# Indoor delivery robot for hotels

**Who and why**
Hotels want meals, towels and parcels taken to rooms without staff waiting for lifts. We sell to service firms that rent fleets to hotels and repair them.

**Carrying**
- Load 50 kg; at least 35 litres
- Opening at least 210 mm wide and 240 mm high, its lower edge at least 500 mm above the floor
- Locked load space withstands a 150 N pull; staff can open it without power
- A 200 ml cup spilt at the opening must not reach electronics

**Driving**
- At least 1 m/s on the level, on carpet and tile
- Ramps of 10 degrees, lift gaps of 30 mm, sills of 8 mm
- Runs 6.5 hours at 110 W average from 24 V; recharges within 3.5 hours

**Size**
- At most 580 x 580 mm and 1,050 mm high
- Turns on the spot in a 650 mm circle
- At most 65 kg empty

**People nearby**
- Notices a touch at the front below 40 N
- Closing the load space squeezes a hand with less than 75 N
- Latching emergency stop; halts within 0.5 m from full speed on the level, loaded
- Watches at least 240 degrees around it for obstacles
- Stays put on a ramp when power fails, yet staff can push a dead robot away

**Guests**
- Touchscreen of at least 9 inches for a standing adult
- Upright advertising screen of at least 21 inches, seen from behind

**Must fit**
- Our charging dock: two contact bars, 35 mm wide and 6 mm high, centred 95 and 126 mm above the floor, 10 A
- Magnetic floor tape that marks stairs on existing sites

**Business**
- 1,000 a year
- Works cost below 4,000 euros, tooling spread over three years
- Indoor use, 5 to 35 °C

**Design reasoning**

**What the ramp asks**

The hardest case is the loaded robot on the 10 degree ramp. I budget 55 kg empty and allow 3 kg of growth in the drive sums, so 108 kg with the load. The slope pulls with 108 × 9.81 × sin 10° = 184 N. On two 165 mm wheels that is 7.6 N m each, and about 8.5 with 2% rolling drag. A bought 6.5 inch hub motor rated at 9 N m does it, and its 12 N m spring-applied brake parks the robot when power fails. At 140 rpm it runs 1.2 m/s. Beside the 180 mm wide battery and the 32 mm wheel carrier only 54 mm of width is left, too little for a gear motor of that torque in line with the axle.

The drive axle goes under the middle. Moved 165 mm toward one end, it would make the far end swing at 259 + 165 = 424 mm, and the limit is 325. Four 50 mm twin-wheel castors keep the body upright.

**Keeping the drive wheels on the floor**

With six wheels, something must give. At the foot of the ramp the drive wheels must drop 165 × 190 / 355 × tan 10° = 15.6 mm below the line of the trailing castors. Each wheel therefore hangs on a milled aluminium carrier that swings 8 degrees down, which is 18 mm, and 3 degrees up. The pivot lies 130 mm ahead of the axle and 89 mm high, so braking swings the wheel up toward its buffer and pulls the body down. A pivot behind the axle would jack the body up. The price comes in reverse, where the effect turns round, so I limit reversing to 0.3 m/s.

A coil spring alone would have to be stiff for 50 kg and soft for an empty robot. I use a weak one, about 8.5 N/mm, to follow the floor, and a rubber buffer of 100 N/mm above each axle to pass the payload to the tyres. The front castors are rigid and hold the nose up under braking; the rear pair has 5 mm of light springing. Two plain bushes take each wheel's 45 mm overhang as a couple. With all the weight on two wheels that is 530 × 45 / 22 = 1,084 N, or about 7.5 MPa on each 12 × 12 mm bush.

**Plates and posts**

A welded frame needs a welding jig, and would still need decks for the electronics. I stack six laser-cut steel plates, 2 to 5 mm thick, on sawn aluminium profile and bought spacers. At 1,000 a year this needs no press tools, and bent tabs reach out to the covers' screws. The 5 mm chassis plate is the datum. The battery drops out through its middle on a folded tray: 110 W × 6.5 h = 715 Wh, and 24 V × 30 Ah gives 720.

The covers are injection-moulded, mostly ABS. Thermoforming has cheaper moulds, but every boss, rib and lapped edge would be bonded on by hand. With tooling spread over 3,000 robots, I take the dearer moulds to save that labour and keep the works cost down. Long mouldings scatter in length: over the 449 mm between the outermost screws on one side of the black front fascia, 0.3% is 1.35 mm. So one round cup locates each shell, and the other cups are slots that point at it.

**Seeing round its own neck**

A lidar on the roof would look over low obstacles and take the touchscreen's place. I put it in a slot above the base, 183 mm ahead of the axle. The body stands on a neck 280 mm wide with 30 mm corners, and the sight lines past those corners lie 135 degrees to each side, so the view is 270 degrees. Depth cameras look out low on the nose and in the stem, sonars help with glass, and a magnetic sensor reads the stair tape.

The front skirt is the bumper. It floats on four sprung pins with 5 mm of travel, and two plunger switches stop forward drive. The springs give 19 N at rest and 31 N at the stop.

**Doors that stay inside**

A hinged door would stand some 260 mm out into the corridor. A single curved leaf would have to retract 92 degrees and would hit the rear posts, which stand 134 degrees round from the front. Two conical leaves of 46 degrees part by 45 degrees each and vanish inside the shells.

One gear motor drives both. Its steel pinion turns one arm's acetal sector and a brass idler, which turns the other sector, so the leaves move evenly. At 6:1 the motor's 0.7 N m becomes 4.2. The peak of 9 N m, all on one leaf at its smallest radius of 175.5 mm, is 51 N, and the controller reverses at 20 N. The train can be driven backward, so a forced leaf turns the motor and not the teeth. One solenoid bolt locks the upper arms and one the lower; a key behind draws both by cable.

The load space is a two-part ABS liner. Two aluminium shelves rest on the tub's rim, and a moulded foot ring takes their load to the deck plate. A rubbing seal would drag on the moving leaves, so spills fall into a gutter under the sill, and a hose leads them off. Straight down through the neck, it would end 45 mm above the floor: staff would have to mop there, a guest might slip first, and no bottle fits under its end. So the hose turns back over the electronics tray, falls 30 mm on the way, and ends over a flat bottle in the slot behind the neck, out of the lidar's view. The bottle measures 290 × 54 × 20 mm with 2 mm walls. Inside that is 286 × 50 × 16 mm, or about 225 ml with its round corners, so it holds the whole cup. Four pegs 2 mm high keep it in place, and staff lift it over them and draw it out backward. A cup stands 14 mm deep in it, so it can slop on a ramp, and more so in a hard stop, which tilts the water by 15 degrees. What slops can run off the base cover to the floor, where a guest may slip, so the bottle has to be emptied after each spill. The robot drives on until then, so this hazard stays open: the bottle needs a filling of fine open-cell foam, which should hold the water on a long ramp too, where baffles wouldn't.

**Wiring, assembly, service**

The cables climb the neck behind the lidar and go on beside a rear post. The wheel leads flex between axle and clip, and the rear display has loops long enough to unplug it with the back held away. The base is built first: castors, wheel units, upper plate, then the battery from below, bumper, rear skirt, base cover and spill bottle. Computers, door drive, liner, head plate and leaves follow. The front shells, cap and back go on last, so the back comes off first for service. Fuses lie behind the rear skirt.

**Check against the brief**

- Load 50 kg: drive and bushes are sized for it; plates, shelves and liner to be tested.
- Volume: met, about 28 litres above the shelves + 12 in the tub below them = 40; the shelves lift out for a tall load. Opening: met, about 240 × 270 mm, lower edge near 558 mm. Its corners are round at 70 mm, so a square box should stay within 190 × 220.
- 150 N pull: one 600 N bolt at 67 mm holds 183 N at the leaf's widest radius; leaves and screws to be tested. Opening without power: met, by key.
- Spill: the gutter holds about 250 ml and drains into the bottle, which takes the whole cup; splashes and slopping to be tested.
- Speed: met, 1.2 m/s against 1. For carpet, the rated torque pushes with 2 × 9 / 0.0825 = 218 N, a fifth of the loaded weight.
- Ramp: torque met on a hard surface, 8.5 of the rated 9 N m with a peak of 16 in hand, and held by 12 N m brakes against 7.6. Grip to be tested: I estimate that standing nose-down needs a friction of 0.43. At the ramp's foot only the weak springs press the tyres, so a loaded start there is a weak spot: its grip has to be worked out before release, and the springs changed if it falls short.
- Gaps and sills: to be tested. A castor sinks 5 mm into a 30 mm gap, and an 8 mm sill asks a push of 1.1 times the castor's load. It can also lift the body off the buffers, so the push left to the tyres must be calculated first.
- Running time: 6.5 hours with a new battery at 110 W, with no reserve for ageing, so a worn one misses. It needs a larger battery, whose size and room have to be worked out; the average draw is to be measured. Recharge: the 30 Ah of such a run take 3 hours at 10 A when switched off, from a larger battery too, plus the taper at the end, which must fit into the last half hour and isn't shown yet; a robot left on shares that current, so at the dock it darkens its screens, lets its navigation computer sleep until the radio wakes it, and because of the taper must draw well under 10 − 30 / 3.5 = 1.4 A, which is to be measured.
- Size: met, about 521 × 510 × 930 mm. Turning circle: met, within 570 mm. Mass: met, 55 kg budgeted, and still under 65 with the growth.
- Front touch: missed above the skirt, and to be tested on it. The springs take about 23 N where the switches open, at 1.5 mm of travel; the plungers' own force and friction under an off-centre push come on top. The front above the skirt, the flanks and the back have no contact sensing. The front shells and fascia need contact strips that answer below 40 N, and the rear skirt needs one too, as the robot reverses where its lidar can't see; their layout has to be worked out.
- Door squeeze: to be tested. The motor's peak gives 51 N, and the leaves' momentum adds to it at first contact.
- Emergency stop: latching button fitted. The brakes give 291 N, so 0.27 m from 1.2 m/s if the tyres grip, plus reaction. But braking shifts weight to the front castors, so the tyres slide sooner; the distance with the grip that is left has to be worked out, then tested. Down the ramp only 107 N is left, so ramps are taken at 0.5 m/s.
- View: met, 270 degrees.
- Dead robot: missed. A knob behind frees both brakes by cable, but it stays turned, and a loaded robot freed on the ramp runs off with 184 N. It must give way to a held lever at hand height; the lever's seat and pull, and its cables' way down to the brakes, have to be worked out.
- Screens: met, 10.1 and 24 inches, the touchscreen 0.9 m up and sloped toward the guest.
- Dock and stair tape: contacts at the given places and a sensor fitted; docking to be tested.
- 5 to 35 °C: to be tested; one fan moves air from the rear skirt to slots in the rear shells.
- Cost: not costed; parts, moulds and labour must be priced before release. Bought hub motors, plates without press tools, and moulded covers serve it.

**What holds up the release**

The contact strips, the held lever, the bottle's foam and the larger battery aren't in the model that follows yet, and they hold up its release, as do the grip at the ramp's foot, the recharging time and the costing.

design.py (build123d, millimetres) builds the pieces and their assembly, and ends with product, the parts list, where each made piece names the folder of its shop programs. Its other words: bodies: what moves as one, the first standing still; joins: how the copies of a body hold; joints: a tree, each at 0 in the pose drawn; stops: copies that meet at the end of a range; couples: gears, screws, belts and cables; followers: pushed along until they touch; rolls: how it runs on the floor; springs: their two ends; cables: drawn only; order: each copy with the way it comes from, and how far; show: about six seconds of the product at work; along: threaded on before the wire is fixed; carries: the load of its use; yearly: how many are made in a year; spec: the ratings, loads, sizes and flows of such a product; drives: what moves each axis; tools: tool points with their payload. Part 1 of 5:

FILE: design.py
import math
from functools import cache

from build123d import *


# ---------------------------------------------------------------- skin
WALL = 3  # all moulded covers
GAP = 0.3  # each cover stands back so far from a seam
DRAFT = math.tan(math.radians(1))
LEAN = math.tan(math.radians(1.5))  # the flanks lean in from the side seams
# rows: height, tilt, half width, front depth, rear depth, fullness in front, fullness behind, how far the skin faces up
BODY = [
    (180, 0, 241, 245, 246, 2.7, 2.8, 0),
    (245, 0, 244, 247, 246, 2.7, 2.9, 0),
    (310, 0, 245, 247, 246, 2.7, 3, 0),
    (380, 0, 244, 244, 246, 2.67, 3.13, 2),
    (450, 0, 240, 238, 246, 2.64, 3.28, 5),
    (520, 0, 234, 229.5, 246, 2.6, 3.45, 6),
    (590, 0, 227, 219, 245, 2.57, 3.63, 7),
    (660, 0, 218.5, 208, 244, 2.54, 3.82, 8),
    (730, 0, 209, 196, 242, 2.52, 4, 9),
    (790, 0, 200, 185, 239, 2.5, 4.15, 10),
    (828, 1.5, 194, 178, 235, 2.5, 4.2, 11),
    (855, 3.5, 189, 174, 228, 2.55, 4.2, 15),
    (875, 5.5, 183, 169, 216, 2.65, 4.2, 26),
    (890, 6.8, 174, 162, 199, 2.8, 4.2, 42),
    (900, 7.5, 164, 154, 180, 3, 4.2, 58),
    (906.5, 7.9, 152, 145, 160, 3.15, 4.2, 72),
    (909, 8, 140, 136, 140, 3.3, 4.2, 84),
]
BASE = [(10, 0, 241, 249, 249, 2.7, 2.7, 0), (55, 0, 249, 256, 256, 2.7, 2.7, 0), (110, 0, 252, 259, 259, 2.7, 2.7, 0), (165, 0, 253, 259, 259, 2.7, 2.7, 0), (220, 0, 253, 259, 259, 2.7, 2.7, 0)]
BAND_PLAN = (0, 254, 255, 259, 2.7, 2.7, 0)  # the band stands back from the nose, so that the bumper touches first
CHEEK, CHEEK_Z, CHEEK_FOOT = [(255, -65), (252.5, 70), (228, 115)], 55, 4  # plan of the flat flanks over the wheels; under this height they draw in by so much
BUMPER_END, BUMPER_GAP = -57, 1  # the front skirt is the bumper: its ends slide inside the cheeks, and its top under the band
TOP_Z, TOP_TILT = BODY[-1][:2]
BACK_Y = 204  # the flat back that frames the rear display
CLEARANCE = 40  # under the skirt
BAND_Z, BAND_H, BAND_STEP, BAND_STEP_X = 180, 14, 4, (52, 64)
BAND_CREASE, BAND_SINK = (55, 64), 0.5  # the sunk field runs on across the band: half widths of its slanted creases, and its depth
BAND_PIN, BAND_PIN_D = (179, 193), 3.2  # pins that locate each half in the upper plate
BAND_HOLE, BAND_FLOAT = BAND_PIN_D + 0.4, 2  # the left pin stands in a round hole, the right one in a slot that is so much longer than wide
SHELL_Z, CAP_Z = 222, 805  # lower edge of the white shells; seam of the top cap
LAP, LAP_T, LAP_PLAY = 4, 1.45, 0.15  # the rear shell's tongue in the front shell's rebate
RIB_T, RIB_DEPTH, FINGER = 1.4, 6, 6  # the front shell's ribs end in fingers behind the rear shell
FRONT_RIBS, REAR_RIBS = (420, 500, 600, 690), (380, 470, 560, 650, 730)  # heights

# keyhole: right half of the black field, from its crown down the stem
KEYHOLE = [(0, 860), (62, 857), (106, 849), (128, 838), (143, 815), (152, 782), (157, 738), (158, 690), (158, 648), (155, 610), (148, 585), (135, 564), (117, 546), (98, 530), (83, 515), (71, 495), (64, 465), (59, 410), (51, 320), (42, 222), (40, 195)]
BEVEL_W, BEVEL_DEPTH = 8, 5  # the white bevel round it
FASCIA_IN = 6.2  # the fascia lies so far under the skin
FASCIA_EDGE = [(0, 863.5), (62, 861), (108, 853.5), (133, 842), (150, 815), (162, 780), (180, 735), (185, 680), (186, 600), (171, 560), (136, 520), (110, 475), (101, 410), (93, 320), (85, 222), (83, 195)]  # behind the shells
MOUTH_Z, MOUTH_X, MOUTH_H, MOUTH_N, MOUTH_BORDER = 694, 131, 139, (3.4, 4.1), 22  # door mouth: middle, half sizes, fullness above and below
FASCIA_SCREWS = [(72, 262), (86, 440), (173, 610), (172, 700)]  # x, z
FASCIA_DATUM, FASCIA_FLOAT = FASCIA_SCREWS[1], 1.5  # one round cup locates each shell; the other cups and their holes are so much longer than wide
LENS_Z, LENS_D, LENS_Y, BROW_W, BROW_TOP, BROW_RISE = 872, 16, -158.5, 27, 885, 1.5  # round camera in its brow
LIGHT_FRONT = [(-228, 212), (-206, 222), (-184, 231), (-166, 248), (-155, 277), (-150, 303), (-137, 385), (-117, 468)]  # y, z of the side notch
LIGHT_REAR = [(-110, 468), (-111, 385), (-113, 300), (-111, 245), (-100, 212)]
LIGHT_Z = 300  # the light stands above, the black trim below
PANEL = [(34, 58), (44, 91), (61, 123), (80, 142), (112, 155), (150, 166), (190, 174), (224, 177), (233, 168), (234, 125), (229, 88), (213, 62), (185, 51), (150, 47), (105, 45), (60, 45), (40, 47)]  # x, z
PANEL_T, PANEL_MIDDLE, PANEL_FACE = 4, (140, 85), (0.9, 0.86)  # the raised face is the outline shrunk toward this point
PANEL_SCREWS = [(78, 105), (200, 125)]
SONAR_X, SONAR_Z, SONAR_PITCH, SONAR_D, SONAR_Y = 142.5, 115, 25, 10, -212
SONAR_SCREW = 15  # above and below
EYE_Z, EYE_W, EYE_H, EYE_Y = 169.5, 94, 20, -254.5  # window of the lower depth camera, and the floor of its recess
EYE_LENSES, WINDOW_T = (-33, -12, 19, 33), 2
EYE_SLOT = (86, 13, 3)
FACET, FACET_Z, FACET_DEPTH = (46, 60), 156, 1  # the sunk field round the window: half widths at its foot and at the band
PANE, PANE_Y, PANE_LEDGE, GASKET_T = (33, 98, 15), -239, 3, 3  # flush pane of the upper depth camera in the stem
CONTACT_Z, CONTACT_W, CONTACT_T, CONTACT_Y, CONTACT_SCREW_X, CONTACT_THREAD = (95, 126), 35, 6, (-261, -247, -241), 24, 7
GLASS_Y, GLASS_X, GLASS_L, GLASS_T = -41, 133, 88, 2  # touchscreen on the sloping top: middle, half sizes
GLASS_ROOM, TAPE_T = 1.2, 0.5  # the glass lies on a frame of foam tape
LCD_Y, LCD, ACTIVE, GLASS_LEDGE = -35, (229, 149, 6), (217, 136), 2.4  # a 10.1 inch module lies under the ledge that carries the glass
FLEX_AT, FLEX_SLOT, FLEX_T = (-122, -5), (4, 26), 0.3  # the touch sensor's flex tail passes the ledge beside the module, inside the tape
MIC_Y, MIC_D, MIC_RISE, MIC_RING, MIC_SCREW_R, MIC_Z = 93, 80, 3, 27, 18, 911

# ---------------------------------------------------------------- frame
CHASSIS_Z, CHASSIS_T = 70, 5  # undersides and thicknesses of the six plates
UPPER_Z, UPPER_T = 181, 3
FLOOR_Z, FLOOR_T = 224, 2
DRIVE_Z, DRIVE_T = 342, 3
DECK_Z, DECK_T = 385, 3
HEAD_Z, HEAD_T = 871, 2
CHASSIS_TOP, UPPER_TOP, FLOOR_TOP, DRIVE_TOP, DECK_TOP, HEAD_TOP = CHASSIS_Z + CHASSIS_T, UPPER_Z + UPPER_T, FLOOR_Z + FLOOR_T, DRIVE_Z + DRIVE_T, DECK_Z + DECK_T, HEAD_Z + HEAD_T
POST, POST_CORE, POST_THREAD = 20, 5, 14  # 20 x 20 slot 6 aluminium profile
BASE_POSTS = [(sx * x, y) for sx in (-1, 1) for x, y in ((165, -160), (128, -62), (160, 42), (165, 160))]  # close to the castors, and on both sides of each wheel's springs
NECK_POSTS = [(sx * 105, y) for sx in (-1, 1) for y in (-25, 135)]
REAR_POSTS = [(-148, 163), (148, 163)]
NECK_PILLARS = [(sx * x, y) for sx in (-1, 1) for x, y in ((72, -42), (88, 156))]
DECK_PILLARS = [(-155, 62), (155, 62), (-92, 112), (92, 112), (0, -130)]
PILLAR = FLOOR_Z - UPPER_TOP
COVER_Z, NECK, NECK_Y = 199, (280, 230, 30), 55  # top of the base cover; its neck's width, length and corner
COLLAR_D, COLLAR_H = 52, 5  # keeps spills on the base cover out of the lidar's hole
COVER_SCREWS = [(sx * 145, sy * 170) for sx in (-1, 1) for sy in (-1, 1)]
TAIL_SCREWS = [(135, 90, 212), (135, 167, 212)]  # cover screws along y: x, z, and the y of the frame's tab
FRONT_SCREWS = [(150, 238, -196), (150, 328, -196), (175, 774, -86)]
REAR_SCREWS = [(180, 238, 166), (180, 328, 166), (177, 793, 125)]
BEZEL_SCREW = (20, 238, 190)  # holds the free end of each rear shell's bezel, under the display
FLANK_TAB = (250.3, 30, 18)  # tabs of the upper plate that back the cheeks: x, width, drop
CAP_SCREWS, CAP_RIBS, CAP_BOSS, INSERT = [(-110, 184), (110, 184)], (-40, 40, 100), (11, 45), (5, 6, 8)  # insert: thread, outside, length
LUG_T, LUG_W, LUG_IN, LUG_GAP = 2.2, 11, 1.2, 0.2  # the cap's front lugs share the front shells' top screws
TAB_W, TAB_TIP = 20, 8
PILOT, PILOT_SMALL, BOSS_D = 3.3, 2.3, 8  # for tapping screws 4.2 and 2.9
BOND = 0.03  # play of a seat that takes retaining compound
CLEAR = {3: 3.4, 4: 4.5, 5: 5.5, 6: 6.6, 8: 8.4, 10: 10.5}
SPIGOT_L, SPIGOT_PLAY = 2.5, 0.03  # spigots in reamed holes locate the gears' studs
HEAVY_WASHER = {5: (15, 5.3, 2), 6: (17, 6.4, 3)}  # DIN 7349; they bridge the spigots' holes
CLINCH = {3: (4.2, 6.3, 1.5), 4: (5.4, 7.9, 2), 6: (8.7, 11, 4)}  # self-clinching nuts of the thin plates: hole, body, height

# ---------------------------------------------------------------- running gear
WHEEL_D, WHEEL_W, WHEEL_X = 165, 48, 205  # 6.5 inch hub motors
STACK_Z, STACK_L, BRAKE_D, BRAKE_Z, BRAKE_L = -16, 30, 96, 22, 15  # along the axle, outward from the wheel's middle
AXLE_D, AXLE_FLATS, AXLE_END = 16, 14, 143
AXLE_Z = WHEEL_D / 2
RELEASE_BOSS, RELEASE_RISE = (8, 62, 9), 30  # socket of each brake's release cable: diameter, reach, place along the brake; it points back and so far up
SWING_X, SWING_L, SWING_Z = 160, 130, 89  # each wheel trails on a swinging carrier, so braking pulls the body down: its middle, the pivot's lead on the axle and its height
DROOP, BUMP = 8, 3  # degrees, 18 down and 7 up; at the foot of a 10 degree ramp the wheels hang 15.6 below the castors
CARRIER_W, CARRIER_Z, CARRIER_TOP, CARRIER_FLAT, CARRIER_EYE, CARRIER_R = 32, AXLE_Z + AXLE_FLATS / 2, 122, 66, 24, 10  # its flat top begins so far behind the pivot
SWING_PIN_D, BUSH_D, BUSH_L, BUSH_FLANGE = 12, 14, 12, (20, 1)  # two flanged plain bushes take the wheel's overhang as a couple, at 8 MPa
YOKE, YOKE_SLOT, YOKE_SCREW, YOKE_THREAD, DOWEL = (38, 62, 42), (CARRIER_W + 2 * BUSH_FLANGE[1] + 0.2, 35), (13, 24), 12, (4, 8)  # it bridges the carrier's eye
CLAMP, CLAMP_GAP, CLAMP_SCREW = (32, 44, 25), 0.3, (9, 15)
SPRING_Y, SPRING_D, SPRING_WIRE, SPRING_COILS, SPRING_FREE = -45, 27, 3, 7, 78  # too weak to lift the body: alone they put half of the empty weight on the drive wheels
SPRING_FITTED, SPRING_GUIDE = UPPER_Z - CARRIER_TOP, (20, 6.4, 10)
BUMP_PAD, BUMP_STUD, DROOP_PAD, DROOP_PAD_Y = (25, 20), 10, (20, 16.8, 6), -76  # the body rides on the bump buffers, squeezed by 1 when it is empty, and they pass the payload to the drive wheels
BUMP_STOPS, SPRINGS, YOKES = ([(side * SWING_X, y) for side in (-1, 1)] for y in (0, SPRING_Y, -SWING_L))
FRONT_CASTORS, FRONT_TRAIL = [(-120, -180), (120, -180)], 15  # unsprung and as far forward as the bumper allows, they hold the body up when it brakes
REAR_CASTORS, CASTOR_TRAIL = [(-120, 172), (120, 172)], 18  # lightly sprung, they leave the weight to the drive wheels
CASTORS, CASTOR_D, CASTOR_W, CASTOR_TYRE = FRONT_CASTORS + REAR_CASTORS, 50, 60, 12
CASTOR_RACE, CASTOR_ARM, CASTOR_SWING = 34, 34, 8.5  # the sprung arm gives 5, and its stop holds the body up on a climb
CASTOR_SPRING, CASTOR_SEAT = (17, 12.4, 27), -39  # outside, inside and fitted length; its seat under the chassis

# ---------------------------------------------------------------- bumper
BUMPER_TRAVEL, BUMPER_X, BUMPER_Y, BUMPER_Z, BUMPER_SWITCH_Z = 5, 104, -228, (94, 167), 130  # y: the ends of the skirt's bosses
BUMPER_RIBS, BUMPER_RIB_Y = (84, 146), -243  # they carry a blow on the nose to the pins
NOSE_Y, NOSE_T, NOSE_TAB, NOSE_FOOT, NOSE_SCREW = -204, 4, 24, 22, (68, -215)  # the bracket whose two uprights guide the pins; y: their rear faces
PIN_FLANGE, PIN_BODY, PIN_NECK, PIN_PLAY = (14, 2), 10, 7, 0.4
BUMPER_WIRE, BUMPER_SPRING_D, BUMPER_COILS, BUMPER_FREE = 0.8, 12.8, 4, 26  # together 19 N at rest and 31 N at the stop
BUMPER_FITTED = NOSE_Y - NOSE_T - BUMPER_Y - PIN_FLANGE[1]
PLUNGER_D, PLUNGER_TRAVEL, PLUNGER_BARREL, BUMPER_SWITCH = 7, 5.5, (12, -10, 8), (18, 30, 24)  # barrel: thread, and its ends from the upright's front face

# ---------------------------------------------------------------- doors and compartment
DOOR_Y = 20  # the leaves' shared axis
LEAF = [(219.5, 363), (219.5, 545), (175.5, 840), (175.5, 863)]  # radius, height of the outer face
LEAF_ARC, LEAF_MID, DOOR_TRAVEL, LEAF_SEAT = 46, 23, 45, 4
SEAM_STEP, SEAM_Z, SEAM_GAP = 13, (630, 648, 745, 764), 0.6  # the seam's sideways step
ARM_T, ARM_W, ARM_HUB, ARM_TAB, ARM_SCREW, ARM_SCREW_X = 3, 24, 64, 36, 13, 11
ARM_Z = {"left": (363.5, 856.5), "right": (371.5, 864.5)}  # undersides of each leaf's lower and upper arm
PIVOT_D, PIVOT_SEAT, BEARING_D, BEARING_W, BEARING_FLANGE, SHIM = 12, 10, 24, 6, 1.5, 2  # F6901 bearings
MODULE, SECTOR_TEETH, PINION_TEETH, BACKLASH, SECTOR_T, SECTOR_SCREW_R = 1.5, 120, 20, 0.3, 4, 22
SECTOR_PEG = (6, 2.5)  # three pegs pass the sector's torque to its arm
SECTOR_RIM = (2.5, 8)  # depth under the teeth, and their width
SECTOR_FROM, SECTOR_COUNT = 9, 20  # first tooth, from the line of the arm; teeth on a sector
RATIO = SECTOR_TEETH / PINION_TEETH
GEAR_CENTRES = MODULE * (SECTOR_TEETH + PINION_TEETH) / 2
PINION_SPREAD = math.degrees(math.asin(MODULE * PINION_TEETH / 2 / GEAR_CENTRES))
PINION_ANGLES = [90 + 90 / SECTOR_TEETH + side * PINION_SPREAD for side in (-1, 1)]  # a quarter pitch off the middle, so that the two pinions mesh
MOTOR_AT, IDLER_AT = [(GEAR_CENTRES * math.cos(math.radians(a)), DOOR_Y + GEAR_CENTRES * math.sin(math.radians(a))) for a in PINION_ANGLES]
PINION_Z, PINION_HUB, PINION_W, PINION_SCREW, IDLER_Z, IDLER_BORE, SHAFT_D = 344.5, (18, 8.5), 18, 4, 365, 8, 8  # the motor's pinion stands on its shaft's shoulder
GEARBOX, MOTOR_CAN, MOTOR_PILOT, MOTOR_PCD, SHAFT_L = (36, 36), (28, 50), 20, 28, 25  # planetary gear motor with encoder: a hand can push it back
END_SENSOR_R, END_SENSOR_LAP, END_SENSOR_GAP, BUFFER_R, BUFFER_D, BUFFER_H = 88, 1.5, 1.2, 105, 12, 22  # at each end the arm's edge laps a sensor's axis
LOCK, LOCK_PITCH, BOLT, BOLT_STROKE = (26, 38, 18), (18, 22), 10, 8  # one bolt holds the upper arms and one the lower, so that a shut leaf cannot rack
WING_R, BOLT_BITE, BOLT_PLAY = 70, 6, 0.4
LOCK_Y, LOWER_LOCK_Y = (DOOR_Y + way * (WING_R + 3 + LOCK[1] / 2) for way in (1, -1))
LOCK_BLOCK, LOCK_DUCT = (30, 38, 15), 12  # it lifts the lower lock to its arms, and passes its lead and release cable down through a bush
LINER_JOINT, LINER_TOP, LINER_FLANGE, TUB_WALL, TUB_CORNER = 520, 848, 9, 2, 20  # 40 litres
LINER_R, LINER_REAR = (191, 203, 154), (123, 135, 129)  # at floor, joint and roof
LEDGE, SHELF_T, SHELF_PLAY, FINGER_HOLE = 8, 3, 1.5, (25, 45, -100)  # two shelves lie on the tub's rim, 37 under the sill, and lift out
OPENING, OPENING_R, BRUSH_W, BRUSH_GAP = (240, 270), 70, 5, 2
TUB_RIBS, TUB_RIB_H, TUB_PEGS, TUB_PEG_D = (30, 75, 120), 4, [(0, -10), (0, 80)], 5  # the smooth floor stands on ribs over the deck's screws
TUB_FOOT = 12  # a foot ring this far inside the wall passes the shelves' load to the deck
TUB_Z = DECK_TOP + TUB_RIB_H
LINER_SCREWS, HOOD_PEG = [(-128, 70), (128, 70)], (0, -45)  # through the head plate into the hood's roof, which a peg between the arms locates
DECK, DECK_SCREWS, WASHER_T = (184, 118), [*DECK_PILLARS, (0, DOOR_Y)], 1.6
GUTTER_R, GUTTER_ARC, GUTTER_H, GUTTER_WALL = (170, 228), 46, 16, 2  # under the leaves and the liner's rim, it holds a cup spilt at the sill
DRAIN_AT, DRAIN_LEG, DRAIN_D, DRAIN_BORE, DRAIN_L = (127, -36), (24, 112), 11, 7.6, 17  # a leg of the gutter reaches the neck, outside the lidar's view
HOSE_D, HOSE_BORE, HOSE_END, HOSE_HOLE, HOSE_CLIP = 14, 10.5, FLOOR_Z - 2, 16, (15.6, 8)
HOSE_OUT, HOSE_RUN, HOSE_BEND = (DRAIN_AT[0], 184), (290, 260), 42  # the hose runs back over the floor plate, between these heights, and ends behind the neck
BOTTLE, BOTTLE_Y, BOTTLE_R, BOTTLE_WALL, BOTTLE_MOUTH = (290, 54, 20), 199, 14, 2, 18  # it stands on the base cover under the hose's end, and holds a whole cup
BOTTLE_PEGS, BOTTLE_PEG = [(60, 230.5), (149.5, 195)], (6, 2)  # low enough to lift the bottle over them

# ---------------------------------------------------------------- electrics
BATTERY, BATTERY_FOAM, TRAY_T, TRAY_FLANGE, TRAY_SCREWS = (180, 250, 110), (8, 5.5), 2, 24, [(106, y) for y in (-105, -12, 12, 105)]
DISPLAY_ACTIVE, DISPLAY_BODY, RAIL_X, RAIL_T, VESA = (299, 531), (316, 548, 16), 168, 2, 200
DISPLAY_Z = CAP_Z - 0.5 - DISPLAY_BODY[1] / 2  # its glass reaches the cap, whose rim is its top bezel
DISPLAY_PLUG_Z = DISPLAY_Z - DISPLAY_BODY[1] / 2 + 30
RAIL_Z, RAIL_Y = (DISPLAY_Z - VESA / 2, DISPLAY_Z + VESA / 2), BACK_Y - WALL - DISPLAY_BODY[2]
STOP_Z, STOP_D, RELEASE_X, SWITCH_D, BUTTON_RISE = 850, 22, 45, 19, 6  # the brake release and the doors' key lock stand beside the stop button
STOP_FINGER_X, STOP_FINGER_GAP = (19, 28), 0.5  # two fingers of the head plate pass between the buttons' nuts and back the cap where the stop button is struck
SWITCH_X, JACK_X, JACK_D, SWITCH_Y, SWITCH_Z, SWITCH_TAB = -12, 18, 8, 254, 135, (60, 67)  # power switch and service socket, on a tab of the upper plate
KNOB_X, KNOB_Y, KNOB_Z, KNOB, KNOB_TAB = 98, 240, 140, (30, 10, 20), (30, 59)  # frees both brakes without power: its diameter, and the heights of disc and wing
LIDAR_Y, LIDAR_Z, LIDAR_D, LIDAR_BODY, LIDAR_H, LIDAR_SCREW = -183, 147, 50, (60, 60, 47), 86, 22
LIDAR_CORNER, GASKET_HOLE = 6, LIDAR_D + 1
BRACKET_T, BRACKET_SCREWS = 2, [(59, -205), (59, -168)]
DEPTH_CAMERA, DEPTH_SCREW, LOW_CAMERA_Y, HIGH_CAMERA_Y, HIGH_CAMERA_Z = (90, 25, 25), 22.5, -219.5, -212, 289
DEPTH_CORNER, MASK_HOLE = 11, 10
BOARD_T, BOARD_LIFT = 1.6, 8
POWER_BOARD, POWER_AT, CONTROL_BOARD, CONTROL_AT, BOARD_EDGE = (150, 100), (0, 187), (64, 124), (192, 42), 4.5  # fuses and battery plug lie behind the rear skirt
POWER_PLUGS = {  # middles of the sockets on each board
    "battery": (64, 28), "servo": (-64, 28), "converter": (-64, 2), "charger": (64, 2),
    "signals": (-68, -29), "harness": (-36, -33), "service": (JACK_X, -33), "gauge": (45, -33), "switch": (SWITCH_X, -44), "magnet": (12, -44),
    **{f"{side} {name}": (sign * x, -44) for name, x in (("sonar", 33), ("light", 47), ("bumper", 58)) for side, sign in (("left", -1), ("right", 1))},
}
CONTROL_PLUGS = {"harness": (-26, 30), "link": (-26, 0), "open sensor": (-26, -16), "shut sensor": (-26, -32), "motor": (26, 43), "stop": (26, 26), "release": (26, 14), "lock": (26, 4), "lower lock": (26, -5), "left light": (26, -28), "right light": (26, -42)}
# bought units screwed flat on a plate: place, case, pitch of the screws in their feet
SERVO = ((0, 196), (140, 96, 31), (158, 60))  # it hangs under the upper plate
NAVIGATOR = ((0, 28), (150, 104, 50), (168, 60))
INTERFACE = ((0, -102), (146, 88, 30), (160, 56))
CONVERTER = ((-190, 50), (50, 74, 28), (30, 88))
RADIO = ((70, 118), (70, 50, 16), (82, 30))
FAN_AT, FAN_PITCH, SPEAKERS, SPEAKER_PITCH = (48, 114), 50, [(-186, -70), (186, -70)], 46
MAGNET_AT, MAGNET_PITCH = (0, -190), 90
FLOOR_LIGHTS = [(-214, -113), (214, -113)]
TRUNK_AT, TRUNK_SLOT, FLOOR_DUCT, DUCT_D = (-101, 166), (64, 12), (-38, 116), 12
LIGHT_DUCT, MAGNET_DUCT = (125, -94), (40, -155)
HUB_SLOT_X, HUB_SLOT, HUB_CABLE_X, HUB_CABLE_D = 134, (30, 14), 122, 6
CLIP_Y, CLIP_REACH, CLIP_T, CLIP_LIFT = 109, 12, 1, 50  # each motor cable flexes between its axle and this clip
CLIPS = [(side * (HUB_CABLE_X + CLIP_REACH), CLIP_Y) for side in (-1, 1)]
CLIP_Z = CHASSIS_TOP + CLIP_LIFT
HUB_CABLE_Z = CLIP_Z + CLIP_T + HUB_CABLE_D / 2


# ================================================================ shared shapes
def both(spots):
    """The given spots on the right, and their mirror images."""
    return [(side * x, *rest) for x, *rest in spots for side in (-1, 1)]


def section(z, tilt, half, front, rear, n_front, n_rear, facing=0, inset=0.0):
    """One closed outline round the robot, drawn in by inset."""
    inward, down = inset * math.cos(math.radians(facing)), inset * math.sin(math.radians(facing))
    slope, edges = math.tan(math.radians(tilt)), []
    for depth, n in ((inward - front, n_front), (rear - inward, n_rear)):
        points = []
        for k in range(17):
            c, s = math.cos(k * math.pi / 16), abs(math.sin(k * math.pi / 16))
            r = (abs(c) ** n + s**n) ** (-1 / n)
            y = depth * r * s
            points.append((r * c * (half - inward - LEAN * abs(y)), y, z - down + slope * y))
        step = depth * math.pi / 16
        ways = [(-LEAN * abs(step), way * step, way * step * slope) for way in (1, -1)]
        edges.append(Edge.make_spline(points, ways, parameters=list(range(17)), scale=False))
    return Wire(edges)


@cache
def body_skin(inset=0.0):
    return Solid.make_loft([section(*row, inset=inset) for row in BODY])


@cache
def base_skin(inset=0.0):
    return Solid.make_loft([section(*row, inset=inset) for row in BASE])


def slab(x=(-400, 400), y=(-400, 400), z=(0, 1000)):
    return Solid.make_box(x[1] - x[0], y[1] - y[0], z[1] - z[0], Plane((x[0], y[0], z[0])))


def front_of(skin, x, z):
    """The y of a skin's front at x, z."""
    return min(point.Y for point, _ in skin.find_intersection_points(Axis((x, -400, z), (0, 1, 0))))


def flank_of(skin, y, z):
    """The x of a skin's right flank at y, z."""
    return max(point.X for point, _ in skin.find_intersection_points(Axis((0, y, z), (1, 0, 0))))


def peg(end, way, d, length=90, taper=DRAFT):
    """A drafted round: d across at its end, and widening along way."""
    return Solid.make_cone(d / 2, d / 2 + taper * length, length, Plane(end, z_dir=way))


def bore(mouth, way, d, depth):
    """A cored hole, d across at half its depth."""
    return peg(Vector(mouth) + Vector(way) * depth, -Vector(way), d - depth * DRAFT / 2, depth + 0.5, DRAFT / 2)


def pilot(end, skin, d=PILOT):
    """The pilot hole of a boss that ends at end, cored forward to the given skin."""
    x, y, z = end
    return bore(end, FRONT, d, round(y - front_of(skin, x + math.copysign(d / 2, x), z)))


def loop(points):
    return Wire([Edge.make_spline(points, periodic=True, parameters=list(range(len(points) + 1)))])


def arch(points):
    return Wire([Edge.make_spline(points, parameters=list(range(len(points)))), Edge.make_line(points[-1], points[0])])


def grown(curve, count, by, closed=False):
    """Points at even steps along a plane curve, moved sideways to its right."""
    steps = [k / (count if closed else count - 1) for k in range(count)]
    return [((curve @ t).X + by * (curve % t).Y, (curve @ t).Y - by * (curve % t).X) for t in steps]


def funnel(rings, close=loop):
    """A solid with straight flanks through rings of points; the first and the last are plane."""
    return Solid.make_loft([close(ring) for ring in rings], ruled=True)


def rib(z, plan):
    """A level rib on the points of plan, drafted along y from the first."""
    return funnel([[(x, y, z + way * (RIB_T + abs(y - plan[0][1]) * DRAFT * 1.1) / 2) for x, y in plan] for way in (-1, 1)], Wire.make_polygon)


def flat(points, y):
    return [Vector(x, y, z) for x, z in points]


def sloped(outer, inner, t, back=0.0):
    """The ring at t between two rings, moved back."""
    return [a + (b - a) * t + Vector(0, back, 0) for a, b in zip(outer, inner)]


def pocket(plane, width, height, corner, depth):
    """A drafted pocket with round corners, from its floor on the plane outward."""
    grow = depth * DRAFT
    wires = []
    for offset, more in ((0, 0), (depth, grow)):
        with BuildSketch(plane.offset(offset)) as outline:
            RectangleRounded(width + 2 * more, height + 2 * more, corner + more)
        wires.append(outline.sketch.face().outer_wire())
    return Solid.make_loft(wires, ruled=True)


def facing_front(x, y, z):
    return Plane((x, y, z), x_dir=(1, 0, 0), z_dir=(0, -1, 0))


def facing_rear(x, y, z):
    return Plane((x, y, z), x_dir=(-1, 0, 0), z_dir=(0, 1, 0))


TOP = Plane((0, 0, TOP_Z)).rotated((TOP_TILT, 0, 0))
CAP_BACK = facing_rear(0, BACK_Y, CAP_Z).rotated((1, 0, 0))
FRONT, REAR, UP, DOWN = (0, -1, 0), (0, 1, 0), (0, 0, 1), (0, 0, -1)


# ================================================================ white shells
def keyhole(by, half=KEYHOLE):
    return grown(Edge.make_spline([*half[::-1], *[(-x, z) for x, z in half[1:]]]), 71, by)


@cache
def bevel_rings():
    crest = [Vector(x, front_of(body_skin(), x, z), z) for x, z in keyhole(BEVEL_W)]
    foot = [Vector(x, front_of(body_skin(BEVEL_DEPTH), x, z), z) for x, z in keyhole(0)]
    return crest, foot


@cache
def keyhole_bevel(back=0.0):
    """The bevel round the keyhole. At the skin it ends in a drafted throat; further back it runs on."""
    crest, foot = bevel_rings()
    reach = 0.5 + back / 3
    return funnel([flat(keyhole(BEVEL_W * (1 + reach) + 3), -330), sloped(crest, foot, -reach, back), sloped(crest, foot, 1 + back / 7, back), flat(keyhole(-2 - back), -40)], arch)


@cache
def body_room(share=1.0):
    """What lies inside the white shells; with share 0.5, inside the middle of their wall."""
    rim = keyhole_bevel(3.6 * share) - body_skin(BEVEL_DEPTH + share)
    return body_skin(WALL * share) - rim


def light_notch(by, draft=0.65):
    """The notch for the side light and its trim, drafted for a slide along x."""
    wires = []
    for x, more in ((140, by - draft), (270, by + draft)):
        front, rear = (grown(Edge.make_spline(edge), 14, -more) for edge in (LIGHT_FRONT, LIGHT_REAR))
        front, rear = ([Vector(x, y, z + more * (z > 460)) for y, z in edge] for edge in (front, rear))
        wires.append(Wire([Edge.make_spline(front, parameters=list(range(14))), Edge.make_line(front[-1], rear[0]), Edge.make_spline(rear, parameters=list(range(14))), Edge.make_line(rear[-1], front[0])]))
    return Solid.make_loft(wires, ruled=True)


@cache
def fascia_seats():
    """Where the shells' bosses end in the fascia's cups."""
    return [(x, front_of(body_skin(), x, z) + (19 if x < 150 else 27), z) for x, z in FASCIA_SCREWS]


def lap(play, low, high):
    """The tongue along the right side seam, grown by play."""
    rings = []
    for k in range(13):
        z = low + (high - low) * k / 12
        inner = flank_of(body_skin(), 0, z) - WALL + 0.1
        root, tip = GAP + 1, GAP - LAP - 3 * play
        rings.append(Wire.make_polygon([(inner - 5 * play, root, z), (inner + LAP_T + play, root, z), (inner + LAP_T + play - 0.12, tip, z), (inner - 5 * play + 0.12, tip, z)]))
    return Solid.make_loft(rings)


def seam_rib(z, way):
    """A rib from the side seam into the front (way -1) or rear (way 1) shell; in front it starts as a finger."""
    x, back = flank_of(body_skin(), 0, z) - WALL, LAP + 1
    start = [(x - RIB_DEPTH, -way * FINGER), (x - 0.6, -way * FINGER), (x - 0.35, way * back), (x + 1, way * back - way * 0.1)] if way < 0 else [(x - RIB_DEPTH, 2), (x + 1, 2)]
    return rib(z, [*start, (x + 1, way * 130), (x - RIB_DEPTH - 130 * DRAFT, way * 130)]) & body_skin(WALL / 2)


def gusset(end, way):
    """It ties a boss to the wall beside it."""
    x, y, z = end
    return rib(z, [(x, y + way), (x + 50, y + way * 4), (x + 50, y + way * 50), (x, y + way * 50)])


@cache
def make_front_shell_right():
    frame = [(x, y, z) for x, z, y in FRONT_SCREWS]
    ends = fascia_seats() + frame
    with BuildPart() as shell:
        add(body_skin() & slab((20, 300), (-300, -GAP), (SHELL_Z, CAP_Z - GAP)))
        add(keyhole_bevel(), mode=Mode.SUBTRACT)
        add(body_room().cut(*[peg(end, FRONT, BOSS_D) for end in ends]).cut(*[gusset(end, -1) for end in frame]), mode=Mode.SUBTRACT)
        add(light_notch(0), mode=Mode.SUBTRACT)
        add(lap(LAP_PLAY, SHELL_Z - 2, CAP_Z + 2), mode=Mode.SUBTRACT)
        add([seam_rib(z, -1) for z in FRONT_RIBS])
        add([pilot(end, body_skin(2)) for end in ends], mode=Mode.SUBTRACT)
    return shell.part


def make_front_shell_left():
    return mirror(make_front_shell_right(), Plane.YZ)


def wells(ends, way, share, d=10.5, wall=2.5):
    """Screw wells whose floors bear at ends: their hollows (share 0) up to their outsides (share 1)."""
    return [peg(Vector(end) + Vector(way) * wall * (1 - share), way, d + 2 * wall * share) for end in ends]


def rear_form(share):
    return (body_skin(WALL * share) & slab(y=(-20, BACK_Y - WALL * share))).cut(*wells([(x, y, z) for x, z, y in (*REAR_SCREWS, BEZEL_SCREW)], REAR, share))


@cache
def make_rear_shell_right():
    rail_ends = [(RAIL_X, RAIL_Y, z) for z in RAIL_Z]
    with BuildPart() as shell:
        add(rear_form(0) & slab((GAP, 300), (GAP, 300), (SHELL_Z, CAP_Z - GAP)))
        add(rear_form(1).cut(*[peg(end, REAR, BOSS_D) for end in rail_ends]).cut(*[gusset(end, 1) for end in rail_ends]), mode=Mode.SUBTRACT)
        add([lap(0, SHELL_Z + 1, CAP_Z - 1.5), *(seam_rib(z, 1) for z in REAR_RIBS)])
        with BuildSketch(facing_rear(0, BACK_Y - 10, DISPLAY_Z - DISPLAY_BODY[1] / 2 - 0.5)):  # the window runs out at the top
            RectangleRounded(DISPLAY_ACTIVE[0] + 5, DISPLAY_BODY[1] + 20, 4, align=(Align.CENTER, Align.MIN))
        extrude(amount=20, mode=Mode.SUBTRACT)
        with BuildSketch(facing_rear(88, BACK_Y - 10, SHELL_Z + 17)):  # air outlets
            with GridLocations(9, 0, 12, 1):
                SlotOverall(18, 4, rotation=90)
        extrude(amount=20, mode=Mode.SUBTRACT)
        add([bore(end, REAR, PILOT, 16) for end in rail_ends], mode=Mode.SUBTRACT)
        add([Solid.make_cylinder(CLEAR[4] / 2, 5, facing_rear(x, y - 1, z)) for x, z, y in (*REAR_SCREWS, BEZEL_SCREW)], mode=Mode.SUBTRACT)
    return shell.part


def make_rear_shell_left():
    return mirror(make_rear_shell_right(), Plane.YZ)


def brow():
    """The hood of the round camera, which rises out of the bevel."""
    rings = []
    for y, more in ((LENS_Y - 15, 0), (LENS_Y + 20, 2)):
        low, high = KEYHOLE[0][1] + 2.5 - more / 4, BROW_TOP + more
        shape = [(1, 0), (0.78, 0.24), (0.55, 0.62), (0.3, 0.9), (0, 1)]
        rings.append(flat([(u * (BROW_W + 2 * more), low + v * (high - low)) for u, v in shape + [(-u, v) for u, v in shape[-2::-1]]], y))
    return (funnel(rings, arch) & body_skin(-BROW_RISE)) - keyhole_bevel().translate((0, -BROW_RISE, 0))


def cap_back(inset):
    """What lies behind the cap's flat back, which leans in by its draft."""
    return Solid.make_box(600, 300, 100, Plane(CAP_BACK.location * Pos(-300, -100, -inset)))


def arch_rim():
    """Behind the arch the wall thickens gently, so that the core can draw downward."""
    start = [Vector(near) + (Vector(far) - Vector(near)) * min(1, abs(near[0]) / 70) ** 2 for near, far in zip(keyhole(12), keyhole(19))]
    rings = [[Vector(x, front_of(body_skin(inset), x, z), z) for x, z, *_ in ring] for ring, inset in ((start, 2.2), (keyhole(0), 6.6))]
    return funnel([flat(keyhole(22), -330), *rings, flat(keyhole(-2), -40)], arch) - body_skin(BEVEL_DEPTH + 1)


def glass_outline(by):
    points = []
    for k in range(32):
        c, s = math.cos(k * math.pi / 16), math.sin(k * math.pi / 16)
        n = 7 if s > 0 else 3
        r = (abs(c) ** n + abs(s) ** n) ** (-1 / n)
        points.append(((GLASS_X + by) * r * c, GLASS_Y + (GLASS_L + by) * r * s))
    return points


def top_recess(by, depth):
    """The glass's rebate in the sloping top, with upright drafted walls."""
    floor, mouth = ([TOP.from_local_coords((x, y, -depth)) + Vector(0, 0, rise) for x, y in glass_outline(by + rise * 2 * DRAFT)] for rise in (0, 15))
    return funnel([floor, mouth])


def cap_form(share):
    """The top cap's outer body (share 0), and what lies inside it (share 1)."""
    inset = WALL * share
    core = body_skin(WALL) - arch_rim() if share == 1 else body_room(share) if share else body_skin() - keyhole_bevel()
    mic = Solid.make_cone(MIC_D / 2 + 8 - inset / 2, MIC_D / 2 - 5 - inset / 2, MIC_RISE + 4, Plane(TOP.from_local_coords((0, MIC_Y, -4 - inset)), z_dir=TOP.z_dir))
    with BuildPart() as form:
        add(core & slab(z=(CAP_Z + GAP - 40 * share, 1000)))
        add(cap_back(inset), mode=Mode.SUBTRACT)
        add(mic if share else [mic, brow()])
        add(top_recess(GAP + inset, GLASS_T + TAPE_T + GLASS_LEDGE * share), mode=Mode.SUBTRACT)
    return form.part


def mic_seats():
    return [(spot.position.X, MIC_Y + spot.position.Y, MIC_Z) for spot in PolarLocations(MIC_SCREW_R, 3, 90).local_locations]


def cap_rib(y):
    """A blade on the cap's right flank that reaches down inside the shell and locates it."""
    rim = CAP_Z + GAP
    x = flank_of(body_skin(WALL), y + math.copysign(1, y), rim)
    rings = [[(inner, y - t, z), (outer, y - t, z), (outer, y + t, z), (inner, y + t, z)] for z, inner, outer, t in ((rim - 8, x - 4.5, x - 1.2, 0.7), (rim + 0.3, x - 4.7, x - 0.3, 0.8), (rim + 32, x - 5.2, x - 0.2, 1.1))]
    return funnel(rings, Wire.make_polygon) & body_skin(WALL / 2)


LUG_SCREWS = both([(FRONT_SCREWS[2][0], FRONT_SCREWS[2][2] + HEAD_T + LUG_GAP + LUG_T, FRONT_SCREWS[2][1])])
CAP_BUTTONS = [(0, STOP_D), (-RELEASE_X, SWITCH_D), (RELEASE_X, SWITCH_D)]


def cap_lug():
    """A blade that reaches down behind the head plate's right front leg."""
    x, y, z = LUG_SCREWS[1]
    rings = []
    for rise in (-7, 90):
        a, t = LUG_W / 2 + rise * DRAFT * 0.55, LUG_T / 2 + rise * DRAFT * 0.52
        rings.append([(x - LUG_IN + u * a, y - LUG_T / 2 + v * t, z + rise) for u, v in ((-1, -1), (1, -1), (1, 1), (-1, 1))])
    return funnel(rings, Wire.make_polygon) & body_skin(WALL / 2)


def screen_face(by=0.0):
    """What shows of the screen."""
    with BuildSketch() as face:
        with Locations((0, LCD_Y)):
            Rectangle(ACTIVE[0] + 2 * by, ACTIVE[1] + 2 * by)
        fillet(face.vertices().group_by(Axis.Y)[0], 40 + by)
        fillet([v for v in face.vertices() if v.Y > 0], 6 + by)
    return face.sketch


def flex_slot(by=0.0):
    with BuildSketch() as slot:
        with Locations(FLEX_AT):
            SlotOverall(FLEX_SLOT[1] + 2 * by, FLEX_SLOT[0] + 2 * by, rotation=90)
    return slot.sketch

def cap_blank():
    """The top cap as it leaves the mould."""
    ribs, view, slot = [*(cap_rib(y) for y in CAP_RIBS), cap_lug()], TOP * screen_face(1), TOP * flex_slot()
    with BuildPart() as cap:
        add(cap_form(0))
        add(cap_form(1).cut(*[peg(end, UP, 6) for end in mic_seats()], *[peg((x, y, HEAD_TOP), UP, CAP_BOSS[0]) for x, y in CAP_SCREWS]), mode=Mode.SUBTRACT)
        add(ribs + [blade.mirror(Plane.YZ) for blade in ribs])
        extrude(view, 10, dir=DOWN, mode=Mode.SUBTRACT)
        extrude(slot, 10, dir=DOWN, mode=Mode.SUBTRACT)
        add(Solid.make_cylinder(LENS_D / 2 + 0.1, 25, facing_front(0, LENS_Y + 18, LENS_Z)), mode=Mode.SUBTRACT)
        add([Solid.make_cylinder(d / 2 + 0.2, 10, facing_rear(x, BACK_Y - 7, STOP_Z)) for x, d in CAP_BUTTONS], mode=Mode.SUBTRACT)
        add([bore(end, UP, PILOT_SMALL, round(TOP.from_local_coords((0, end[1], 0)).Z - MIC_Z)) for end in mic_seats()], mode=Mode.SUBTRACT)
        with BuildSketch(Plane.XY.offset(TOP_Z)):  # six microphone ports
            with Locations((0, MIC_Y)), PolarLocations(MIC_RING, 6):
                Circle(1.5)
        extrude(amount=30, mode=Mode.SUBTRACT)
        add([bore((x, y, HEAD_TOP), UP, INSERT[1] - 0.35, CAP_BOSS[1]) & body_skin(2.2) for x, y in CAP_SCREWS], mode=Mode.SUBTRACT)  # the inserts' bosses are cored to the wall
    return cap.part


def make_top_cap():
    blank = cap_blank()
    with BuildPart() as cap:
        add(blank)
        with Locations(*[facing_rear(x, y + 0.5, z) for x, y, z in LUG_SCREWS]):
            Hole(CLEAR[4] / 2, LUG_T + 1)
    return cap.part


# ================================================================ fascia, side lights, leaves
def leaf_radius(z):
    (r0, z0), (r1, z1) = LEAF[1:3]
    return r0 + (r1 - r0) * (z - z0) / (z1 - z0)


def door_cone(by):
    return Solid.make_cone(leaf_radius(480) + by, leaf_radius(900) + by, 420, Plane((0, DOOR_Y, 480), x_dir=REAR, z_dir=UP))


def mouth(by):
    points = []
    for k in range(40):
        c, s = math.cos(k * math.pi / 20 + math.pi / 2), math.sin(k * math.pi / 20 + math.pi / 2)
        n = MOUTH_N[s < 0]
        r = (abs(c) ** n + abs(s) ** n) ** (-1 / n)
        points.append((MOUTH_X * r * c, MOUTH_Z + MOUTH_H * r * s))
    return grown(loop(points).edge(), 40, by, closed=True)


@cache
def mouth_rings():
    crest = [Vector(x, front_of(body_skin(FASCIA_IN), x, z), z) for x, z in mouth(MOUTH_BORDER)]
    foot = [Vector(x, DOOR_Y - math.sqrt((leaf_radius(z) + 4.5) ** 2 - x * x), z) for x, z in mouth(0)]
    return crest, foot


def fascia_cups(d, back, depth, draft=0):
    """Bodies d wide that reach forward from so far behind the fascia's seats: round at each shell's datum, elsewhere oblong toward it."""
    cups = []
    for x, y, z in fascia_seats():
        across, up = FASCIA_DATUM[0] - x, FASCIA_DATUM[1] - z
        with BuildPart() as cup:
            with BuildSketch(facing_front(x, y + back, z)):
                if (x, z) == FASCIA_DATUM:
                    Circle(d / 2)
                else:
                    SlotOverall(d + FASCIA_FLOAT, d, rotation=math.degrees(math.atan2(up, across)))
            extrude(amount=depth, taper=-draft)
        cups += [cup.part, cup.part.mirror(Plane.YZ)]
    return cups


def fascia_form(share):
    """The fascia's front (share 0) and back (share 1), as bodies that lie behind them."""
    crest, foot = mouth_rings()
    back, reach = 3.6 * share, 0.25 + 0.3 * share
    bowl = funnel([flat(mouth(MOUTH_BORDER * (1 + reach) + 3), -330), sloped(crest, foot, -reach, back), sloped(crest, foot, 1 + 0.3 * share, back), flat(mouth(-2 - 8 * share), -30)])
    if share:
        bowl -= door_cone(4.5 - 2.5 * share)
    rebate = pocket(facing_front(0, PANE_Y + 2.5 * share, HIGH_CAMERA_Z), PANE[0] + 5 * share, PANE[1] + 5 * share, PANE[2] + 2.5 * share, 20)
    return (body_skin(FASCIA_IN + WALL * share) - bowl).cut(rebate, *fascia_cups(BOSS_D + 0.6 + 5 * share, 2.5 * share, 40, draft=1))


def make_fascia():
    with BuildPart() as fascia:
        add(fascia_form(0))
        add(funnel([flat(keyhole(-2, FASCIA_EDGE), -300), flat(keyhole(2, FASCIA_EDGE), -70)], arch) & slab(z=(SHELL_Z, 900)), mode=Mode.INTERSECT)
        add(fascia_form(1), mode=Mode.SUBTRACT)
        add(fascia_cups(CLEAR[4], 4, 5), mode=Mode.SUBTRACT)
        with BuildSketch(facing_rear(0, PANE_Y - 1, HIGH_CAMERA_Z)):
            RectangleRounded(PANE[0] - 2 * PANE_LEDGE, PANE[1] - 2 * PANE_LEDGE, PANE[2] - PANE_LEDGE)
        extrude(amount=5, mode=Mode.SUBTRACT)
    return fascia.part


def make_stem_pane():
    """Black to the eye, and clear to the camera's infrared."""
    with BuildPart() as pane:
        with BuildSketch():
            RectangleRounded(PANE[0] - 2 * GAP, PANE[1] - 2 * GAP, PANE[2] - GAP)
        extrude(amount=WINDOW_T)
    return pane.part


def make_lens_mask():
    """Squeezed between camera and pane, it keeps the projector's glare from the lenses."""
    with BuildPart() as mask:
        with BuildSketch():
            RectangleRounded(*DEPTH_CAMERA[:2], DEPTH_CORNER)
            with Locations(*[(x, 0) for x in EYE_LENSES]):
                Circle(MASK_HOLE / 2, mode=Mode.SUBTRACT)
        extrude(amount=GASKET_T)
    return mask.part


def notch_inlay(low, high, draft):
    """An inlay that fills the side notch between two heights, with a flange behind the shell."""
    with BuildPart() as inlay:
        with BuildSketch(Plane((215, -135, 0), x_dir=(2, -1, 0), z_dir=(-1, -2, 0))):  # square to the flank; top and bottom are drafted
            Polygon((-45, low - 0.5), (30, low + 0.4), (30, high - 0.4), (-45, high + 0.5), align=None)
        extrude(amount=110, both=True)
        add(body_skin(0.3) & slab((145, 260), (-210, -80)), mode=Mode.INTERSECT)
        add(light_notch(5, -draft), mode=Mode.INTERSECT)
        add(body_skin(4.4), mode=Mode.SUBTRACT)
        add((slab((142, 268), (-240, -70), (low - 5, high + 5)) - light_notch(-0.55 - draft * 0.7, -draft)) - body_skin(WALL + 0.1), mode=Mode.SUBTRACT)
    return inlay.part


@cache
def make_side_light_right():
    return notch_inlay(LIGHT_Z, 480, 0)


def make_side_light_left():
    return mirror(make_side_light_right(), Plane.YZ)


@cache
def make_side_trim_right():
    return notch_inlay(SHELL_Z, LIGHT_Z - GAP, 0.7)


def make_side_trim_left():
    return mirror(make_side_trim_right(), Plane.YZ)


def leaf_body(inset):
    """The full round of which the leaves are parts."""
    with BuildPart() as body:
        with BuildSketch(Plane.YZ):
            rows = [(r - inset, z + (k in (0, 3)) * (k - 1.5) * 40) for k, (r, z) in enumerate(LEAF)]
            Polygon((0, rows[0][1]), *rows, (0, rows[-1][1]), align=None)
        revolve(axis=Axis.Z)
    return body.part


def leaf_seats(name):
    """Radius and height of the flats on which a leaf's lower and upper arm bear."""
    low, high = ARM_Z[name]
    return [(LEAF[0][0] - LEAF_SEAT, low + ARM_SCREW), (LEAF[-1][0] - LEAF_SEAT, high + ARM_T - ARM_SCREW)]


def leaf(name):
    """A conical leaf about its axis, with its middle toward -y."""
    side = 1 if name == "right" else -1
    seam = [(side * SEAM_GAP / 2 + step, z) for step, z in zip((0, 0, SEAM_STEP, SEAM_STEP, 0, 0), (LEAF[0][1], *SEAM_Z, LEAF[-1][1]))]
    with BuildPart() as field:
        with BuildSketch(Plane.XZ.rotated((0, 0, -side * LEAF_MID))):
            Polygon(*[*seam, (side * 250, LEAF[-1][1]), (side * 250, LEAF[0][1])][::-side], align=None)
        extrude(amount=250)
        split(bisect_by=Plane(origin=(0, 0, 0), z_dir=Vector(-side, 0, 0).rotate(Axis.Z, side * (LEAF_ARC - LEAF_MID))))
    with BuildPart() as door:
        add(leaf_body(0) & field.part)
        add(leaf_body(WALL).cut(*[pocket(facing_front(0, -r, z), ARM_TAB + 3, 14, 2, 10) for r, z in leaf_seats(name)]), mode=Mode.SUBTRACT)
        for r, z in leaf_seats(name):  # pads and holes for the arms' screws
            add([peg((x, -r - LEAF_SEAT - 0.3, z), REAR, 9, 2) for x in (-ARM_SCREW_X, ARM_SCREW_X)])
            add([bore((x, -r, z), FRONT, CLEAR[4], 6) for x in (-ARM_SCREW_X, ARM_SCREW_X)], mode=Mode.SUBTRACT)
    return door.part


def make_door_leaf_right():
    return leaf("right")


def make_door_leaf_left():
    return leaf("left")


# ================================================================ base covers
def band_line(z, side):
    """What lies above (side 1) or below (side -1) an edge of the band, which steps up over the nose."""
    near, far = BAND_STEP_X
    with BuildPart() as zone:
        with BuildSketch(Plane.XZ):
            edge = [(-300, z), (-far, z), (-near, z + BAND_STEP), (near, z + BAND_STEP), (far, z), (300, z)]
            Polygon(*[*edge, (300, z + side * 250), (-300, z + side * 250)][::side], align=None)
        extrude(amount=300)
    return zone.part


@cache
def panel_seats():
    return [(x, front_of(base_skin(), x, z) + (10 if x < 150 else 17), z) for x, z in PANEL_SCREWS]


def facet(share):
    """The sunk field round the lower camera's window."""
    low, high = FACET_Z - 2.5 * share, BAND_Z + BAND_STEP
    with BuildPart() as field:
        with BuildSketch(Plane.XZ.offset(230)):
            right = [(FACET[0] + 2 * share, low), (FACET[1] + 3 * share, high), (FACET[1] + 3 * share, high + 5)]
            Polygon(*right, *[(-x, z) for x, z in right[::-1]], align=None)
        extrude(amount=40)
    return field.part - base_skin(FACET_DEPTH + WALL * share)


def front_skirt_form(share):
    eye = pocket(facing_front(0, EYE_Y + 2.5 * share, EYE_Z), EYE_W + 5 * share, EYE_H + 5 * share, 6 + 2.5 * share, 20)
    return (base_skin(WALL * share) - facet(share)).cut(eye, *wells([(x, y + 2.5, z) for x, y, z in both(panel_seats())], FRONT, share, BOSS_D + 0.6))


def sonar_holes(d):
    return [Solid.make_cylinder(d / 2, 60, facing_front(side * SONAR_X + dx, SONAR_Y, SONAR_Z)) for side in (-1, 1) for dx in (-SONAR_PITCH / 2, SONAR_PITCH / 2)]


SONAR_SEATS = both([(SONAR_X, SONAR_Y, SONAR_Z + dz) for dz in (-SONAR_SCREW, SONAR_SCREW)])
CONTACT_SEATS = both([(CONTACT_SCREW_X, CONTACT_Y[1], z) for z in CONTACT_Z])
PIN_SEATS = both([(BUMPER_X, BUMPER_Y, z) for z in BUMPER_Z])
PLUNGER_SEATS = both([(BUMPER_X, BUMPER_Y, BUMPER_SWITCH_Z)])


def make_front_skirt():
    frame = PIN_SEATS + PLUNGER_SEATS
    bosses = [peg(end, FRONT, BOSS_D) for end in frame] + [peg(end, FRONT, 6) for end in SONAR_SEATS + CONTACT_SEATS]
    ribs = [rib(z, [(-150, BUMPER_RIB_Y), (150, BUMPER_RIB_Y), (150, -270), (-150, -270)]) for z in BUMPER_RIBS]
    with BuildPart() as skirt:
        add(front_skirt_form(0) & slab(y=(-300, BUMPER_END), z=(CLEARANCE, 300)))
        add(band_line(BAND_Z - BUMPER_GAP, 1), mode=Mode.SUBTRACT)
        add(front_skirt_form(1).cut(*bosses, *ribs), mode=Mode.SUBTRACT)
        with BuildSketch(facing_front(0, CONTACT_Y[1], 0)):
            with Locations((0, EYE_Z)):
                RectangleRounded(*EYE_SLOT)
            with Locations(*[(0, z) for z in CONTACT_Z]):
                RectangleRounded(CONTACT_W + 0.8, CONTACT_T + 0.8, 0.8)
        extrude(amount=20, mode=Mode.SUBTRACT)
        add(sonar_holes(SONAR_D + 2), mode=Mode.SUBTRACT)
        add([pilot(end, base_skin(2)) for end in frame], mode=Mode.SUBTRACT)
        add([pilot(end, base_skin(2), PILOT_SMALL) for end in SONAR_SEATS + CONTACT_SEATS], mode=Mode.SUBTRACT)
        add([Solid.make_cylinder(CLEAR[4] / 2, 5, facing_rear(x, y - 1, z)) for x, y, z in both(panel_seats())], mode=Mode.SUBTRACT)
    return skirt.part


def cheeks(inset):
    """A body between the two flat flanks."""
    rings = []
    for z, less in ((2 * CLEARANCE - CHEEK_Z, 2 * CHEEK_FOOT), (CHEEK_Z, 0), (BAND_Z + 20, 0)):
        right = [(x - inset - less, y - inset * (y < 0)) for x, y in CHEEK]
        rings.append([(x, y, z) for x, y in right] + [(-x, y, z) for x, y in right[::-1]])
    return funnel(rings, Wire.make_polygon)


def rear_skirt_form(share):
    body = (base_skin(WALL * share) & slab(y=(20, 300))).fuse(cheeks(WALL * share))
    return body.cut(*wells(both([(x, y, z) for x, z, y in TAIL_SCREWS]), REAR, share))


def make_rear_skirt():
    with BuildPart() as skirt:
        add(rear_skirt_form(0) & slab(z=(CLEARANCE, BAND_Z - GAP)))
        add(rear_skirt_form(1), mode=Mode.SUBTRACT)
        with BuildSketch(facing_rear(0, TAIL_SCREWS[0][2] - 1, 0)):
            with Locations(*both([(x, z) for x, z, _ in TAIL_SCREWS])):
                Circle(CLEAR[4] / 2)
            for x, z, d in ((SWITCH_X, SWITCH_Z, SWITCH_D), (JACK_X, SWITCH_Z, JACK_D), (KNOB_X, KNOB_Z, KNOB[0])):  # they stay on the frame when the skirt comes off
                with Locations((-x, z)):
                    Circle(d / 2 + 3)
            with Locations((0, 95)), GridLocations(10, 0, 13, 1):  # air inlets
                SlotOverall(26, 4, rotation=90)
        extrude(amount=60, mode=Mode.SUBTRACT)
    return skirt.part
